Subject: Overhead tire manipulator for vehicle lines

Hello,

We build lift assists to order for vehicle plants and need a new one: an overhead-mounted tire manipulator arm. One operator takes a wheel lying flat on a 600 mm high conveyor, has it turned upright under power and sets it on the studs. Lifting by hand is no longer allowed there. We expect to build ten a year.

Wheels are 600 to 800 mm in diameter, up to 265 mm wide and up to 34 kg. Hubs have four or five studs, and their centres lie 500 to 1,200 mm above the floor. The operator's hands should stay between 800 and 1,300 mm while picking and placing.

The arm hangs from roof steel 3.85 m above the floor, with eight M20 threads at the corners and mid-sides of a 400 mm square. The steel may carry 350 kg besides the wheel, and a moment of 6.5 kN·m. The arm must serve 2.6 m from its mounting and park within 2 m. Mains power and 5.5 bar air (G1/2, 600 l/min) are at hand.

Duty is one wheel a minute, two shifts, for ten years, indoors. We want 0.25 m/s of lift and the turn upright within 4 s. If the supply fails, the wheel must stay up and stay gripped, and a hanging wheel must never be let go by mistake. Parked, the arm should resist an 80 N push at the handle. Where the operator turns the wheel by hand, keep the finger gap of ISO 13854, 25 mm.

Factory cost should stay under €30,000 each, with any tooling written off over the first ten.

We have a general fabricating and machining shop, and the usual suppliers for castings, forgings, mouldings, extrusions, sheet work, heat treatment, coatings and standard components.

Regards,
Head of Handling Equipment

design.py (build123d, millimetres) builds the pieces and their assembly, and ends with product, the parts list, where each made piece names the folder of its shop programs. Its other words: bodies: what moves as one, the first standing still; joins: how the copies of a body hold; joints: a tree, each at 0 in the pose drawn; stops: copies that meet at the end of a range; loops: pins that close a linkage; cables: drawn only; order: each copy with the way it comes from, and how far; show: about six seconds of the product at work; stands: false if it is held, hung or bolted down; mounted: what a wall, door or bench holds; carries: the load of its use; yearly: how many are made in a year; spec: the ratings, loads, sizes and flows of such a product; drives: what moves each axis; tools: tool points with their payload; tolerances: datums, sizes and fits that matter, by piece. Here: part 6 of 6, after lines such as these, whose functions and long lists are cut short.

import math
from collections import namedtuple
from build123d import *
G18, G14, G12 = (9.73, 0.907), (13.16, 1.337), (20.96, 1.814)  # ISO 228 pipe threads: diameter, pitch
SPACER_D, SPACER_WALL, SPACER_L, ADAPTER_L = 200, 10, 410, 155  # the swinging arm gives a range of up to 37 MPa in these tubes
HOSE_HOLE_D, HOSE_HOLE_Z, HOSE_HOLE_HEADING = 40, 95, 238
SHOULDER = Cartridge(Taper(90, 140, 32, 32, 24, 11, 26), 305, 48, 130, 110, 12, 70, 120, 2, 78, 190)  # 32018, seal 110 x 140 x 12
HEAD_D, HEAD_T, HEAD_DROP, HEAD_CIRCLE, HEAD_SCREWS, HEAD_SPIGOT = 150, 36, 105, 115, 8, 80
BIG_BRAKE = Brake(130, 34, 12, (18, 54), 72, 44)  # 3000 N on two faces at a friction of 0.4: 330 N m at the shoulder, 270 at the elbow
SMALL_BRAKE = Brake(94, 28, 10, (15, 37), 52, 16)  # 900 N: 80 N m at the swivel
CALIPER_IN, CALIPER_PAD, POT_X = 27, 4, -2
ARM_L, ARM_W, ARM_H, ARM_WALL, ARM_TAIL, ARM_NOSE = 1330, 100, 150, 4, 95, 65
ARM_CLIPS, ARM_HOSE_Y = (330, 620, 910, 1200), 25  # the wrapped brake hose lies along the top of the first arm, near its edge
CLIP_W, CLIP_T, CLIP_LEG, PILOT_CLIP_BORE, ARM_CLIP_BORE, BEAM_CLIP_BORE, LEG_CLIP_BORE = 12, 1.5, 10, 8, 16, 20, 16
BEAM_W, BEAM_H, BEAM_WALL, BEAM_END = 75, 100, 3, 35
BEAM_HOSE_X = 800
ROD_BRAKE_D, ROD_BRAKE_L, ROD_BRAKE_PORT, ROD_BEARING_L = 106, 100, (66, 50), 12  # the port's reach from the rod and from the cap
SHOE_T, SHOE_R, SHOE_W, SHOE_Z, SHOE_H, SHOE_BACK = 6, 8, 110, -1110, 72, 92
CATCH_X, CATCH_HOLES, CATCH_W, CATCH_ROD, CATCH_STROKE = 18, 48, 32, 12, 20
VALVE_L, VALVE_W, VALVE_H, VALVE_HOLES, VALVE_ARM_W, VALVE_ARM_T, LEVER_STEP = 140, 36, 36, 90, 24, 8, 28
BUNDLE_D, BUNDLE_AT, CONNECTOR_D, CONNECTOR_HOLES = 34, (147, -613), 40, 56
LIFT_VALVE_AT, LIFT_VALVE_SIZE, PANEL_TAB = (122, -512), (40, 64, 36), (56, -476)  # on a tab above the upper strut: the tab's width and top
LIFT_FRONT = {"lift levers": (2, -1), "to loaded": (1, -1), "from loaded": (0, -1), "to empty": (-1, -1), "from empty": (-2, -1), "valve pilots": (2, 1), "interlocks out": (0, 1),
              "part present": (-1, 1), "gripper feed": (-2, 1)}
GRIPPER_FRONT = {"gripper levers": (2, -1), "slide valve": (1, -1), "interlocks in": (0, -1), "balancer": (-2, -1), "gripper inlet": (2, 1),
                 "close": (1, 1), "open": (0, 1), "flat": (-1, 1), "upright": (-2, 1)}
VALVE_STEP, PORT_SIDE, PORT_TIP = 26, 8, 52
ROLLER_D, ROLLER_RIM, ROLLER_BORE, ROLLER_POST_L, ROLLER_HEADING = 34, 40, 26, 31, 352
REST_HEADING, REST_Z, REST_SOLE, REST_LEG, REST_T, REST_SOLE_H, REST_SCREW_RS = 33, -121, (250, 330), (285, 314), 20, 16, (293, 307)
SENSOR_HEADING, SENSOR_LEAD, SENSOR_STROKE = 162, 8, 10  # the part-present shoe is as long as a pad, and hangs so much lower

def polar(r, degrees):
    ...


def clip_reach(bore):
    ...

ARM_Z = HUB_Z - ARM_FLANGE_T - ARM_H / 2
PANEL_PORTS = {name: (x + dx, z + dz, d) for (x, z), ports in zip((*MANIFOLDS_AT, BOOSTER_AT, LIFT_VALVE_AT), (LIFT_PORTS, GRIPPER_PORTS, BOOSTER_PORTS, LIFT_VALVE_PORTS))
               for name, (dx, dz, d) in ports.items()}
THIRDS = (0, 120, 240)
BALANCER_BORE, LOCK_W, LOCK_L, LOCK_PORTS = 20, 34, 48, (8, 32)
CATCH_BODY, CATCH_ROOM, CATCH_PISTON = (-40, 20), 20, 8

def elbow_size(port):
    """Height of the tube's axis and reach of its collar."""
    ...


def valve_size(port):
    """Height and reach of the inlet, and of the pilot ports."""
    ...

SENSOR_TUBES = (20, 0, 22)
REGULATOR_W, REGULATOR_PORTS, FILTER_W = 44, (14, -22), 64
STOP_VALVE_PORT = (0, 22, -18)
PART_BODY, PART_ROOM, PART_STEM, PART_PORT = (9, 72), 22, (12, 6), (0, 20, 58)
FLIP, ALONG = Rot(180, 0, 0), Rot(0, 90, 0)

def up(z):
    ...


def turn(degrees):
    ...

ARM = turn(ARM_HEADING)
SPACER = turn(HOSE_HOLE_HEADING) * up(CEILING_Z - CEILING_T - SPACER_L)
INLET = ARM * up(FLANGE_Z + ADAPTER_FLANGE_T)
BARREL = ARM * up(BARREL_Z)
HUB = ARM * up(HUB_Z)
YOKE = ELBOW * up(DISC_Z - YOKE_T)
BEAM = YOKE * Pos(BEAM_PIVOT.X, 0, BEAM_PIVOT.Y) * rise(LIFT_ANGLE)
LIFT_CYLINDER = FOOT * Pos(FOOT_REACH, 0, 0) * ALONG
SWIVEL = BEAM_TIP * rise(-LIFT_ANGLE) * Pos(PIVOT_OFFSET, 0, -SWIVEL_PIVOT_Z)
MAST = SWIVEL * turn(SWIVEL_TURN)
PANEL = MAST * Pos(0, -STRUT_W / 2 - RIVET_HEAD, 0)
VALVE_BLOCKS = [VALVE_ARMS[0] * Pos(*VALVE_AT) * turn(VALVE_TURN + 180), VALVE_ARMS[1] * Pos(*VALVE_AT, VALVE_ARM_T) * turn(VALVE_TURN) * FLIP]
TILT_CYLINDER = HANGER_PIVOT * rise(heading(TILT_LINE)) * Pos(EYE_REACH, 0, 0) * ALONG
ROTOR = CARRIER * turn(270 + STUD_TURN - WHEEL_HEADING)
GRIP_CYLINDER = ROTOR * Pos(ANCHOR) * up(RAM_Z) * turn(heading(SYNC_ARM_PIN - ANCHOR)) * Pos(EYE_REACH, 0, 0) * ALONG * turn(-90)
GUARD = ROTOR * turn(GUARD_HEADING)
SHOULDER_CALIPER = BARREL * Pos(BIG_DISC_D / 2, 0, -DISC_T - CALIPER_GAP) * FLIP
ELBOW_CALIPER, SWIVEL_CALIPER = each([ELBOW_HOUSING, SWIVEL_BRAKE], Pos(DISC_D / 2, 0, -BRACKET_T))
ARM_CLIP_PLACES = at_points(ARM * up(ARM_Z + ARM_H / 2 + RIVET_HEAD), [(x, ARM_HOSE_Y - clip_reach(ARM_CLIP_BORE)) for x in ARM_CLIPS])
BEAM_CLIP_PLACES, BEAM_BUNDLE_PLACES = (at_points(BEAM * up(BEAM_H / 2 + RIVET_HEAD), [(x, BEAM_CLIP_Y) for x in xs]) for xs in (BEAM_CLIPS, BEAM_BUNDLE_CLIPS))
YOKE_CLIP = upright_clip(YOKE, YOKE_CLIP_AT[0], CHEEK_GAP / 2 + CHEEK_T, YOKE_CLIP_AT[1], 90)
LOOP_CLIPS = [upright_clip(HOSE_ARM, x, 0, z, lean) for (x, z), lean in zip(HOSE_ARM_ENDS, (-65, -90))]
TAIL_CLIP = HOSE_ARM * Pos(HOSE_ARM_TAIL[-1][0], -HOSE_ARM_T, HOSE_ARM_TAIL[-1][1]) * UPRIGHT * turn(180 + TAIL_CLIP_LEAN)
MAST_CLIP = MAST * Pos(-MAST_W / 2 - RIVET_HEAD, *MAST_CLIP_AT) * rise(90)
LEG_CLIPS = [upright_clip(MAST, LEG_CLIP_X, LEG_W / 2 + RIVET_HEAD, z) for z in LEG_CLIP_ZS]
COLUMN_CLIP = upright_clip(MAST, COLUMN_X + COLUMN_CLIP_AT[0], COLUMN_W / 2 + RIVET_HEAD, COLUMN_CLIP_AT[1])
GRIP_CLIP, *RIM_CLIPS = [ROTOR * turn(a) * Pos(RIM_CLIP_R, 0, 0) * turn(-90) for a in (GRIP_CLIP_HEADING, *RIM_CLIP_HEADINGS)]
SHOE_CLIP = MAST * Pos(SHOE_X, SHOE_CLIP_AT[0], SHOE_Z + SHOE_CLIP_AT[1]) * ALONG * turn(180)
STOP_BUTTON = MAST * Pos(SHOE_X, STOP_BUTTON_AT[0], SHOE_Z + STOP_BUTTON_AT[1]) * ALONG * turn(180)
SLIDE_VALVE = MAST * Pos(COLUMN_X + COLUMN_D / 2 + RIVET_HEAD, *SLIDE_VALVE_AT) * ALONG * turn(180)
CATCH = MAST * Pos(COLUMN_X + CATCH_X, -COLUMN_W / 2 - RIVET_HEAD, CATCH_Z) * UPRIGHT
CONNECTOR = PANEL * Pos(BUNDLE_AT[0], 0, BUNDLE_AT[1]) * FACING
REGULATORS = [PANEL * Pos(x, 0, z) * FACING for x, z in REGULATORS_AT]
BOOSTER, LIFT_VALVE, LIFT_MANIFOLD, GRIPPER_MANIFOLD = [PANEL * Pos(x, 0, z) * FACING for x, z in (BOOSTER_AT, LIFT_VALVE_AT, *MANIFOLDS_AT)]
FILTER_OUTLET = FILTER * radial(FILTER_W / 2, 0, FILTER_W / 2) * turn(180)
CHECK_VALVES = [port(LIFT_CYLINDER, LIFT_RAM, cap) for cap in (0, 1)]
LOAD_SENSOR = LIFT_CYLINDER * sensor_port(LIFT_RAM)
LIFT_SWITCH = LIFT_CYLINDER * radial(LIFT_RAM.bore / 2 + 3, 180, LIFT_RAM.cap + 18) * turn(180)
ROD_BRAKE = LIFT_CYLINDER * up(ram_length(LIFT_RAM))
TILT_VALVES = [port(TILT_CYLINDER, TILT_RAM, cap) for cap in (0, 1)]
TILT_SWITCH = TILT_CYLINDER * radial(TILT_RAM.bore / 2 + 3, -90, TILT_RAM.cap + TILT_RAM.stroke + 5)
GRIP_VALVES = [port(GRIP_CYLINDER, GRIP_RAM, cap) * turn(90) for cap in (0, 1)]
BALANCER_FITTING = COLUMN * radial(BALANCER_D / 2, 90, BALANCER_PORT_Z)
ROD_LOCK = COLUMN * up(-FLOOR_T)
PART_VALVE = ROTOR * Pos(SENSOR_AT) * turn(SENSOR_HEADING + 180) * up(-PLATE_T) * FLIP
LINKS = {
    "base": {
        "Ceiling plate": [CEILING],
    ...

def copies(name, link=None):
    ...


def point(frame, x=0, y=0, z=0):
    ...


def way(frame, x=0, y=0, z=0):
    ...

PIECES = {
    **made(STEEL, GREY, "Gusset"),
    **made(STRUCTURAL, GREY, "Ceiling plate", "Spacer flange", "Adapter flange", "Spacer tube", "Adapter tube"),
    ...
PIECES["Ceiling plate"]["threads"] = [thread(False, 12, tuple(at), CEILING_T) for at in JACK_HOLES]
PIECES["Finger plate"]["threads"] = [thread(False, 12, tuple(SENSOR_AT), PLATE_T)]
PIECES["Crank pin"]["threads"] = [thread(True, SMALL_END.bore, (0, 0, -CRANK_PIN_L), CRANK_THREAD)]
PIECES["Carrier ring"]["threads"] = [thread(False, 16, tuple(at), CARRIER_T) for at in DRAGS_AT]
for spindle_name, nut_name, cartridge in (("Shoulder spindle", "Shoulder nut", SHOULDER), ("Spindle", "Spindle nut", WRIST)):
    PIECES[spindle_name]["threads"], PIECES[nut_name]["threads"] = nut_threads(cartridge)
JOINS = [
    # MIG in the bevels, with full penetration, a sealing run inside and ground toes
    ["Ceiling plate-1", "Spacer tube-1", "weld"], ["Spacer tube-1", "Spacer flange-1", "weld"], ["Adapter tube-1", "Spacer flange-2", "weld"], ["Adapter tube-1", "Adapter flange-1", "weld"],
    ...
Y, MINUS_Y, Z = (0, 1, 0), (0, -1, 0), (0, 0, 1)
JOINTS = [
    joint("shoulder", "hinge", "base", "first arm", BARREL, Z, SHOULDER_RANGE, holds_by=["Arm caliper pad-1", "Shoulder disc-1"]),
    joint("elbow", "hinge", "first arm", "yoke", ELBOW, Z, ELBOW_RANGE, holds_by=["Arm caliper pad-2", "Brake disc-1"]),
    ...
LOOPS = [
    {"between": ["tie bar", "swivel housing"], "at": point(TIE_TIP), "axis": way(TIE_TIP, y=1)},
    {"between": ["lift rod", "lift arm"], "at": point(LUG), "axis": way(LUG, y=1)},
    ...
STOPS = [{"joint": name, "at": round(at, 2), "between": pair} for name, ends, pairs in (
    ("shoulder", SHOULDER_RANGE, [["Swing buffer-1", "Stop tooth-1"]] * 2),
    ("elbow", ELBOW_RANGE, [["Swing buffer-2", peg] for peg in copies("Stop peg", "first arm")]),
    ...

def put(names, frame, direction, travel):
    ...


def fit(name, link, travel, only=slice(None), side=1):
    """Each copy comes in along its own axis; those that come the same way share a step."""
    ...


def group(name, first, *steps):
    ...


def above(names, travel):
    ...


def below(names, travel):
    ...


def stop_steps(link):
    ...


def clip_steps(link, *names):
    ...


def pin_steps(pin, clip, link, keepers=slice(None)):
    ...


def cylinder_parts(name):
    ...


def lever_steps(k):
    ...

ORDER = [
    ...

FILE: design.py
    *group("gripper", "Finger plate-1", stop_steps("finger plate"), fit("Lock nut", "finger plate", 20), below(["Part-present valve-1", "Part-present shoe-1"], 30),
           below(copies("Rest pad"), 30), fit("Rest screw", "finger plate", 40), clip_steps("finger plate", "Grip hose clip", "Pilot hose clip"), put("Guard-1", GUARD, (1, 0, 0), 60), fit("Panel screw", "finger plate", 20),
           below("Anchor post-1", 30), fit("Anchor screw", "finger plate", 40), below(copies("Lever post"), 30), fit("Lever bolt", "finger plate", 100),
           above(["Slewing inner ring-1", "Slewing outer ring-1"], 40), fit("Inner ring screw", "finger plate", 40), above("@carrier", 40), fit("Outer ring screw", "tilt frame", 40),
           above("@hand wheel", 80), fit("Wheel screw", "finger plate", 50), above(copies("Drag plunger") + copies("Drag pin"), 50),
           below("Sync ring-1", 40), *[put(f"@roller {k + 1}", ROTOR * turn(ROLLER_HEADING + THIRDS[k]), (1, 0, 0), 30) for k in range(3)],
           below(copies("Roller post"), 40), fit("Roller washer", "finger plate", 20), fit("Roller screw", "finger plate", 60),
           *[lever_steps(k) for k in range(3)], fit("Thick washer", "finger plate", 30), fit("Lever nut", "finger plate", 30),
           below(copies("Link washer"), 20), below(copies("Sync link"), 20), below(copies("Link screw"), 40),
           fit("Rod end spacer", "sync ring", 20), [{"put": ["@grip cylinder"], "path": [[0, 0, -28], [round(18 * c, 1) for c in way(GRIP_CYLINDER, x=1)], [0, 0, -150]]}],
           fit("Rod end screw", "sync ring", 50), fit("Circlip 12", "finger plate", 12, side=-1),
           above("@tilt bracket", 60), fit("Base screw", "tilt frame", 40)),
    *below("@gripper", 150), *pin_steps("Tilt pin", "Circlip 25", "tilt frame", slice(1)),
    *group("tilt rod end", ["Tilt rod end-1", "Tilt rod end ball-1"], fit("Lock nut", "tilt rod", 40)),
    *group("tilt cylinder", [*cylinder_parts("Tilt"), "Tilt switch-1"], put("@tilt rod end", TILT_CYLINDER, Z, 40), fit("Port valve", "tilt cylinder", 20)),
    *put(copies("Crank spacer"), MAST, (1, 0, 0), 50),
    {"put": ["@tilt cylinder"], "path": [[round(60 * c, 3) for c in way(MAST, x=1)], [round(400 * c, 1) for c in way(MAST, y=1)]]},
    *pin_steps("Hanger pin", "Circlip 12", "mast"),
    *fit("Crank pin", "tilt frame", 140), *fit("Keeper screw", "tilt frame", 20, slice(1, 2)), *fit("Crank nut", "tilt frame", 30),
]


# ---------------------------------------------------------------- hoses
def run(link, frame, *stations):
    """Stations on one link: x, y, z, then the direction where it isn't that of the neighbours."""
    return [(link, Vector(point(frame, *s[:3])), Vector(way(frame, *s[3:])) if s[3:] else None) for s in stations]


def route(*runs):
    stations = [station for part in runs for station in part]
    return [(link, at, (along or (at - stations[k - 1][1]).normalized() + (stations[k + 1][1] - at).normalized()).normalized()) for k, (link, at, along) in enumerate(stations)]


def hose(d, *runs):
    return {"d": d, "finish": "black rubber", "through": [[link, [round(c, 1) for c in at], [round(c, 3) for c in along]] for link, at, along in route(*runs)]}


def lane(bundle, frame, aside):
    """One hose's way beside the middle of a bundle; aside is along y and z of that frame where the bundle starts."""
    last, shift, shifted = bundle[0][2], (frame * Pos(0, *aside)).position - frame.position, []
    for link, at, along in bundle:
        shift -= (last + along) * (shift.dot(along) / (1 + last.dot(along)))
        shifted.append((link, at + shift, along))
        last = along
    return shifted


def around(r, degrees, z, turned=None):
    """A station by radius and heading; its direction is turned so far from the radius."""
    return (*(polar(r, degrees) + Vector(0, 0, z)), *(polar(1, degrees + turned) if turned else ()))


def through_clips(link, frames, bore, aside=(0, 0), sense=1):
    return [station for frame in frames for station in run(link, frame, (0, clip_reach(bore) + aside[0], bore / 2 + CLIP_T + aside[1], sense, 0, 0))]


def valve_inlet(link, frame, size, end=1, sense=-1):
    high, reach = valve_size(size)[0]
    return run(link, frame, (end * reach, 0, high, sense, 0, 0))


def valve_pilot(link, frame, size, end=1, sense=-1):
    high, reach = valve_size(size)[1]
    return run(link, frame, (end * reach, 0, high, sense, 0, 0))


def front_port(name, sense=1):
    frame, (valve, side) = (LIFT_MANIFOLD, LIFT_FRONT[name]) if name in LIFT_FRONT else (GRIPPER_MANIFOLD, GRIPPER_FRONT[name])
    return run("mast", frame, (PORT_SIDE * side, VALVE_STEP * valve, PORT_TIP, 0, 0, sense))


def rear_port(name, sense):
    x, z, _ = PANEL_PORTS[name]
    return run("mast", PANEL, (x, 0, z, 0, sense, 0))


def regulator_port(n, side, sense):
    return run("mast", REGULATORS[n], (side * REGULATOR_PORTS[0], REGULATOR_PORTS[1], REGULATOR_W + 8, 0, 0, sense))


def lock_port(side, sense):
    return run("mast", ROD_LOCK, (side * LOCK_PORTS[0], LOCK_W / 2 + 8, -LOCK_PORTS[1], 0, sense, 0))


def jumper(d, start, end, height):
    """An arch from one port to another."""
    (link, a, out), (_, b, _) = start[0], end[0]
    return hose(d, start, [(link, (a + b) / 2 + out * height, (b - a).normalized())], end)


def inside_beam(y, z):
    return run("lift arm", BEAM, (-BEAM_END, y, 33, 1, 0, 0), (60, y, 33, 1, 0, 0), (BEAM_HOSE_X - 90, -18, z, 1, 0, 0), (BEAM_HOSE_X, BEAM_W / 2, z, 0.8, 1, 0))


# From the lift cylinder's rear cap, past the yoke and along the lift arm
CYLINDER_BUNDLE = route(run("yoke", YOKE, (150, 92, -318, -1, 0, 0)), through_clips("yoke", [YOKE_CLIP], BEAM_CLIP_BORE, sense=-1), run("yoke", YOKE, (135, 84, -108)),
                        run("lift arm", BEAM, (190, 38, 66)), through_clips("lift arm", BEAM_CLIP_PLACES, BEAM_CLIP_BORE))
CYLINDER_LANES = {"lift": (-2.8, -2.8), "load sensing": (4.2, 4.2), "holding pilot": (7, -2.8)}
# From the lift arm, in a loop beside the swivel housing, and under the disc to the tail clip. From there a bight of 420 hangs to the mast's back; either stop needs 375
MAST_BUNDLE = route(through_clips("lift arm", BEAM_BUNDLE_PLACES, BUNDLE_D), run("swivel housing", SWIVEL, (-240, 80, 122), (-160, 87, 92, 1, 0.05, -0.1)),
                    through_clips("swivel housing", LOOP_CLIPS[:1], BUNDLE_D), run("swivel housing", SWIVEL, (35, 84, 262, 1, 0, 0)), through_clips("swivel housing", LOOP_CLIPS[1:], BUNDLE_D, sense=-1),
                    run("swivel housing", SWIVEL, (128, 86, -30, -0.1, 0, -1), (50, 80, -96, -1, -0.3, -0.1), (-55, 47, -92, -1, -0.2, 0)), through_clips("swivel housing", [TAIL_CLIP], BUNDLE_D),
                    run("swivel housing", SWIVEL, (-190, 17, -194, -0.5, -0.45, -0.75), (-175, -30, -280, 0.75, -0.1, -0.65)), run("mast", MAST, (-74, -42, -320, 0.45, 0.8, -0.4)),
                    through_clips("mast", [MAST_CLIP], BUNDLE_D, sense=-1), run("mast", MAST, (-54, -16, -464, 0, -0.8, -0.7), (-16, -68, -500, 1, -0.4, -0.6)))
# Each line's place in that bundle, and its last station, from its port
MAST_LANES = {"supply": ((8, -5), (-54, -76, 68, 1.1, 0, -1)), "lift": ((-9, 3), (-62, -56, 8, 1, 0, 0)), "load sensing": ((-4, -10), (-22, -37, 113, 0.4, 0, -1)),
              "holding pilot": ((-0.5, -1.5), (-46, -43, 75, 0.9, 0, -1)), "arm brakes": ((9, 7), (-49, -42, 74, 0.8, 0, -1)), "swivel brake": ((0, 11), (7, -29, 91, 0.4, 0, -1))}
# Down the leg, in a bight outside the tilt pivot, and onto the finger plate
GRIPPER_BUNDLE = route(run("mast", MAST, (34, 84, -1000, -0.2, 0, -1)), through_clips("mast", LEG_CLIPS, LEG_CLIP_BORE, sense=-1), run("mast", MAST, (10, 110, -1350, -1, 1, -1.4)),
                       run("finger plate", ROTOR, around(408, 12, -20, 176)), through_clips("finger plate", [GRIP_CLIP], LEG_CLIP_BORE, sense=-1))
GRIPPER_LANES = {"close": (3.6, -3.1), "open": (3.6, 3.1), "part present": (-4, 0)}


def down_mast(name):
    (aside, station), (x, z, _) = MAST_LANES[name], PANEL_PORTS[name]
    return lane(MAST_BUNDLE, BEAM, aside) + run("mast", PANEL * Pos(x, 0, z), station) + rear_port(name, 1)


def from_cylinder(name):
    return lane(CYLINDER_BUNDLE, YOKE, CYLINDER_LANES[name]) + down_mast(name)


def to_gripper(name, x, y):
    return front_port(name) + run("mast", MAST, (x, y, -935, -0.1, 0, -1)) + lane(GRIPPER_BUNDLE, MAST * ALONG, GRIPPER_LANES[name])


def handle_mouth(aside):
    return through_clips("handle", [SHOE_CLIP * Pos(-CLIP_W, 0, 0)], BUNDLE_D, aside, -1)


# The brake line from the shoulder's caliper to the elbow's, and on from there to the mast
ARM_LINE = route(run("first arm", SHOULDER_CALIPER, (POT_X + 16, 0, BIG_BRAKE.pot_h + 8, 1, 0, 0)), run("first arm", HUB, (222, 6, 26, 1, 0.2, -0.8)), through_clips("first arm", ARM_CLIP_PLACES, ARM_CLIP_BORE),
                 run("first arm", ARM * up(ARM_Z), (1262, ARM_HOSE_Y, 86), (1345, ARM_HOSE_Y, 42), (1424, 14, -52), (1446, -30, -160), (1350, -135, -185), (1232, -66, -150)),
                 run("first arm", ELBOW_CALIPER, (POT_X, 0, BIG_BRAKE.pot_h + 16, 0, 0, -1)))
ELBOW_LINE = route(run("first arm", ELBOW_CALIPER, (POT_X + 16, 0, BIG_BRAKE.pot_h + 8, 1, 0, 0)),
                   run("yoke", YOKE, (30, 270, 82), (125, 318, 62), (215, 260, 38), (170, 150, -15), (0, 112, -115), (-78, 48, -160), (0, 10, -150)),
                   inside_beam(10, 7), run("lift arm", BEAM, (BEAM_HOSE_X + 85, 68, 50)), down_mast("arm brakes"))

# All on air, with no electrics. Plant air, 5.5 bar and 600 l/min, enters by the lockable G1/2 shut-off valve, which vents the supply.
# Supply, 12 mm: filter regulator, through both hollow spindles and both arms, to the dump valve in the lift manifold, which feeds all else.
# Stop: the red button on the handle takes the dump valve's pilot away. All hoses vent, the cylinders' valves shut, and calipers, rod brake, rod lock and catch close by their springs.
# Each working port of the lift, tilt and grip cylinders has its own valve screwed in, so no hose holds a load. Its bleed button lets the trapped air out by hand.
# Lift, 12 mm: the bare head floats at 3.3 to 3.45 bar, with a 7 kg tire at 3.55 to 3.65, with 34 kg at 4.35 to 4.5. While a lever is held, the 4 mm holding pilot opens
#   both stages' valves and frees the rod brake. Let go, or on a stop, they shut and the brake holds the head, without bounce, within about 30 mm from full speed.
#   The trapped air carries the head's 10.7 kN. The brake's 6 kN, on an arm of 183 to 196, takes a lost tire or the share of one failed stage, not the whole:
#   the head is set down before both stages are bled.
#   The levers feather the lift valve, which opens over 1.2 s, from a creep of 10 mm/s to 0.3 m/s. Down vents through a choked throat, so any load sinks equally fast;
#   venting ends at 3.0 bar, so the head never bears on a tire with more than about 140 N. Up only fills, from the booster and past a non-return valve: it can lower nothing.
#   The booster follows the empty regulator (4.2 bar) or the loaded one (5.3). The closed grip latches loaded, until it is opened, whatever the part-present valve then feels.
# Brakes, 8 and 6 mm: the right button releases all three calipers.
# Tilt, 8 mm pair: one lever for each way; each hose pilots the other port's valve. The slide valve bars it while the handle is below the catch.
#   The switch on its cylinder draws the catch back when the tire is upright.
# Grip, 6 mm pair, piloted likewise: it moves only while one lever is held under each hand, the way that the left button selects. It stays closed after 2 s with a part present.
#   It then opens only when the load sensor, on the lift cylinder itself, has read under 3.1 bar for 1 s with no lift lever held. That is less than the bare head needs,
#   so the head itself rests on the tire, and the tire on something. While the closed grip reads so low, the holding pilot stays on, lest the rod brake carry the head;
#   and the lift switch, in series with the sensor, breaks the signal at the bottom of the stroke, where the cylinder's cap would.
# Handle: the third regulator feeds the rod lock and the balancer's rod side, at about 3.8 bar.
# The pilot tubes of the handle run in sleeves, as do the interlocks between the manifolds, and those of sensing valves and cross pilots in pairs; each sleeve or pair is drawn as one hose
CABLES = [
    hose(12, run("base", FILTER_OUTLET, (elbow_size(G12)[1], 0, elbow_size(G12)[0], 1, 0, 0)), run("base", INLET, (165, 125, 70), (120, 150, 170)),
         run("base", SPACER * up(HOSE_HOLE_Z), (SPACER_D / 2, 0, 0, -1, 0, 0), (0, 0, -100, 0, 0, -1)),
         run("first arm", BARREL, (0, 0, SHOULDER.length, 0, 0, -1), (0, 0, -HEAD_DROP - 35, 0, 0, -1)),
         run("first arm", ARM * up(ARM_Z), (90, 0, -15, 1, 0, 0), (ARM_L - 50, 0, -20, 1, 0, 0), (ARM_L, 0, -ARM_H / 2, 0, 0, -1)),
         run("yoke", YOKE, (0, 0, -20, 0, 0, -1)), inside_beam(-12, -6), run("lift arm", BEAM, (BEAM_HOSE_X + 95, 68, 36)), down_mast("supply")),
    jumper(12, rear_port("booster feed", -1), rear_port("booster inlet", 1), 55),
    jumper(8, front_port("gripper feed"), front_port("gripper inlet", -1), 40),
    jumper(10, front_port("interlocks out"), front_port("interlocks in", -1), 62),
    # lift
    hose(12, rear_port("booster outlet", -1), run("mast", PANEL, (152, -48, -820, 0.3, 0, 1), (196, -46, -700, 0, 0, 1), (204, -58, -616, -0.1, 0.1, 1), (176, -66, -532, -1, 0.3, 0.8)), rear_port("valve inlet", 1)),
    jumper(8, front_port("valve pilots"), run("mast", LIFT_VALVE, (0, -LIFT_VALVE_SIZE[1] / 4, LIFT_VALVE_SIZE[2] + 8, 0, 0, -1)), 36),
    hose(12, valve_inlet("lift cylinder", CHECK_VALVES[0], G12, sense=1), from_cylinder("lift")),
    hose(12, valve_inlet("lift cylinder", CHECK_VALVES[0], G12, -1), valve_inlet("lift cylinder", CHECK_VALVES[1], G12)),
    hose(4, valve_pilot("lift cylinder", CHECK_VALVES[0], G12, sense=1), from_cylinder("holding pilot")),
    hose(4, valve_pilot("lift cylinder", CHECK_VALVES[0], G12, -1), valve_pilot("lift cylinder", CHECK_VALVES[1], G12)),
    hose(4, valve_pilot("lift cylinder", CHECK_VALVES[1], G12, -1), run("lift cylinder", ROD_BRAKE, (-24, 92, -22, 0, -0.4, 1), (0, ROD_BRAKE_PORT[0], ROD_BRAKE_PORT[1] - 18, 0, 0, 1))),
    hose(8, run("lift cylinder", LOAD_SENSOR, (*SENSOR_TUBES, 1, 0, 0)), from_cylinder("load sensing")),
    hose(8, run("lift cylinder", LOAD_SENSOR, (-SENSOR_TUBES[0], *SENSOR_TUBES[1:], -1, 0, 0)), run("lift cylinder", LIFT_CYLINDER, (-74, 62, 122, -0.5, -1, 0)), run("lift cylinder", LIFT_SWITCH, (22, 0, 10, -1, 0, 0))),
    jumper(4, front_port("to loaded"), regulator_port(0, -1, -1), 58),
    jumper(4, regulator_port(0, 1, 1), front_port("from loaded", -1), 46),
    jumper(4, front_port("to empty"), regulator_port(1, 1, -1), 22),
    jumper(4, regulator_port(1, -1, 1), front_port("from empty", -1), 34),
    jumper(6, rear_port("booster pilot", -1), rear_port("pilot inlet", 1), 65),
    hose(8, to_gripper("part present", 34, 78), run("finger plate", ROTOR, around(312, 40, 13, 90)), through_clips("finger plate", RIM_CLIPS[:1], PILOT_CLIP_BORE, sense=-1), run("finger plate", ROTOR, around(320, 82, 14, 90)),
         through_clips("finger plate", RIM_CLIPS[1:], PILOT_CLIP_BORE, sense=-1), run("finger plate", ROTOR, around(322, 174, 2), (*around(312, 184, -36), 0.2, 0, -1)),
         run("finger plate", PART_VALVE, (*PART_PORT, 0, -1, 0))),
    # brakes
    hose(8, ARM_LINE),
    hose(8, ELBOW_LINE),
    hose(ARM_CLIP_BORE, ARM_LINE[2:-2]),  # spiral wrap, along the first arm and over its nose
    hose(ARM_CLIP_BORE, ELBOW_LINE[1:6]),  # and on the loop at the elbow
    hose(6, run("swivel housing", SWIVEL_CALIPER, (POT_X, 0, SMALL_BRAKE.pot_h + 16, 0, 0, 1)), run("swivel housing", SWIVEL, (134, 26, 106, 0.2, 1, 0)), down_mast("swivel brake")[6:]),
    # handle
    hose(BUNDLE_D, through_clips("handle", [SHOE_CLIP * Pos(-CLIP_W, 0, 0), SHOE_CLIP * Pos(CLIP_W, 0, 0)], BUNDLE_D),
         run("mast", MAST, (340, -55, -910), (344, -5, -725), (344, 12, -560), (341, -50, -450), (332, -179, -419), (320, -340, -470), (310, -405, -578), (290, -368, -678), (240, -268, -704),
             (168, -160, -645)), run("mast", CONNECTOR, (0, 0, -25, 0, 0, 1))),
    hose(12, handle_mouth((7, -6)), run("handle", MAST, (312, -112, -1170), (262, -180, -1186), (268, -248, -1180)), run("handle", VALVE_BLOCKS[0], (VALVE_L / 2, 0, -VALVE_H / 2, -1, 0, 0))),

    hose(12, handle_mouth((-8, -2)), run("handle", MAST, (316, -74, -1188), (268, -58, -1204), (258, -4, -1184)), run("handle", VALVE_BLOCKS[1], (-VALVE_L / 2, 0, -VALVE_H / 2, 1, 0, 0))),
    hose(8, handle_mouth((4, 8)), run("handle", MAST, (336, -118, -1132, -0.2, -1, 0), (312, -156, -1108, -1, 0, 1), (288, -118, -1080, 0, 1, 0)),
         run("handle", STOP_BUTTON * up(-SHOE_T), (*STOP_VALVE_PORT, 0, -1, 0))),
    jumper(10, run("mast", CONNECTOR, (10, 0, 48, 0, 0, 1)), front_port("lift levers", -1), 27),
    jumper(10, run("mast", CONNECTOR, (-10, 0, 48, 0, 0, 1)), front_port("gripper levers", -1), 88),
    jumper(6, front_port("balancer"), regulator_port(2, 1, -1), 34),
    jumper(6, regulator_port(2, -1, 1), lock_port(-1, -1), 24),
    jumper(6, lock_port(1, 1), run("mast", BALANCER_FITTING, (0, 0, 18, 0, 0, -1)), 28),
    hose(8, front_port("slide valve"), run("mast", MAST, (150, 84, -815), (226, 44, -700)), through_clips("mast", [COLUMN_CLIP], PILOT_CLIP_BORE),
         run("mast", MAST, (256, 56, -380), (276, 74, -322, 0.1, 0, 1)), run("mast", SLIDE_VALVE, (0, -12, 9, 0, 1, 0))),
    hose(4, rear_port("catch", -1), run("mast", MAST, (105, -46, -822), (196, -34, -700), (226, -36, -570)), run("mast", CATCH, (CATCH_BODY[0] / 2, -CATCH_W / 2 - 10, CATCH_W / 2, 0, 1, 0))),
    # tilt and grip
    hose(8, front_port("upright"), run("mast", MAST, (86, 68, -972)), valve_inlet("tilt cylinder", TILT_VALVES[0], G14)),
    hose(8, front_port("flat"), run("mast", MAST, (100, 76, -948)), run("tilt cylinder", TILT_VALVES[0], (0, 26, 22, -1, 0, 0)), valve_inlet("tilt cylinder", TILT_VALVES[1], G14)),
    hose(8, valve_pilot("tilt cylinder", TILT_VALVES[0], G14, -1), valve_pilot("tilt cylinder", TILT_VALVES[1], G14)),
    hose(8, rear_port("tilt switch", -1), run("mast", MAST, (88, -62, -965, 0.2, 0, -1)), run("tilt cylinder", TILT_SWITCH, (22, 0, 10, -1, 0, 0))),
    hose(6, to_gripper("close", 40, 94), run("finger plate", ROTOR, around(362, 44, 12)), valve_inlet("grip cylinder", GRIP_VALVES[0], G14)),
    hose(6, to_gripper("open", 52, 84), run("finger plate", ROTOR, around(322, 36, 5, 90)), valve_inlet("grip cylinder", GRIP_VALVES[1], G14)),
    jumper(8, valve_pilot("grip cylinder", GRIP_VALVES[0], G14, sense=1), valve_pilot("grip cylinder", GRIP_VALVES[1], G14), 34),
]

AXES = ("shoulder", "elbow", "lift", "swivel", "tilt", "stud turn", "grip", "handle", "catch", "sensing")
CYCLE = [
    (-6, 10, 12, -15, 0, 0, -14, -60, 0, 0, 0.9),  # up, with the fingers open
    (0, 0, 0, 0, 0, 0, -14, 110, 0, 0, 0.9),  # down over a tire
    (0, 0, 0, 0, 0, 0, 10, 110, 0, -SENSOR_LEAD, 0.5),  # grip
    (0, 0, 14, 0, 0, 0, 10, -60, 0, -SENSOR_LEAD, 1),  # lift
    (25, -40, 14, 60, 90, 0, 10, -60, -CATCH_STROKE, -SENSOR_LEAD, 1.7),  # swing to the vehicle and tilt the tire upright
    (25, -40, 7, 60, 90, -60, 10, -260, -CATCH_STROKE, -SENSOR_LEAD, 0.9),  # draw the handle down and line up the studs
    (25, -40, 7, 60, 90, -60, -14, -260, -CATCH_STROKE, 0, 0.5)]  # let go
AIR_BAR, PAYLOAD_KG, TIRE_W = 5.5, 34, 265
TIRE = ROTOR * up(REST_Z - TIRE_W / 2)  # the middle of a rated wheel on the rest pads
product = {
    "name": "Overhead tire manipulator with powered tilt",
    "yearly": 10,
    "pieces": PIECES,
    "bodies": {link: [copy for name in table for copy in copies(name, link)] for link, table in LINKS.items()},
    "joins": JOINS,
    "joints": JOINTS,
    "loops": LOOPS,
    "stops": STOPS,
    "drives": [
        {"joint": "lift", "by": ["Lift cylinder-1", "Lift rod-1"], "rated": 2380, "peak": 2380, "speed": 12, "brake": True},
        {"joint": "tilt", "by": ["Tilt cylinder-1", "Tilt rod-1"], "rated": 180, "peak": 235, "speed": 30, "brake": True},  # 180 flat and unloaded; 235 upright, where a rated wheel asks 160
        {"joint": "grip", "by": ["Grip cylinder-1", "Grip rod-1"], "rated": 380, "peak": 380, "speed": 22, "brake": True},
        {"joint": "catch", "by": ["Catch cylinder-1", "Catch rod-1"], "rated": 80, "peak": 80, "speed": 100}],
    "tools": [{"on": "Finger plate-1", "at": point(TIRE), "payload_kg": PAYLOAD_KG}],
    "carries": [{"on": copies("Finger"), "newtons": round(9.81 * PAYLOAD_KG)}],
    "tolerances": {"together": [["Elbow housing", "Elbow bracket"]]},  # screwed together, both are drilled and reamed for the dowels, and stay a pair
    "cables": CABLES,
    "order": ORDER,
    "show": [{"move": dict(zip(AXES, values)), "seconds": seconds} for *values, seconds in CYCLE],
    "stands": False,
    "mounted": ["Ceiling plate-1", *copies("Ceiling bolt")],
    "spec": {
        "grams": 318000,
        "mates": [["Shut-off valve-1", "G1/2"]],
        "flows": [{"of": "air", "bar": AIR_BAR, "in": CABLES[0]["through"][0][1], "out": CABLES[0]["through"][-1][1], "bore": 8}]},
}
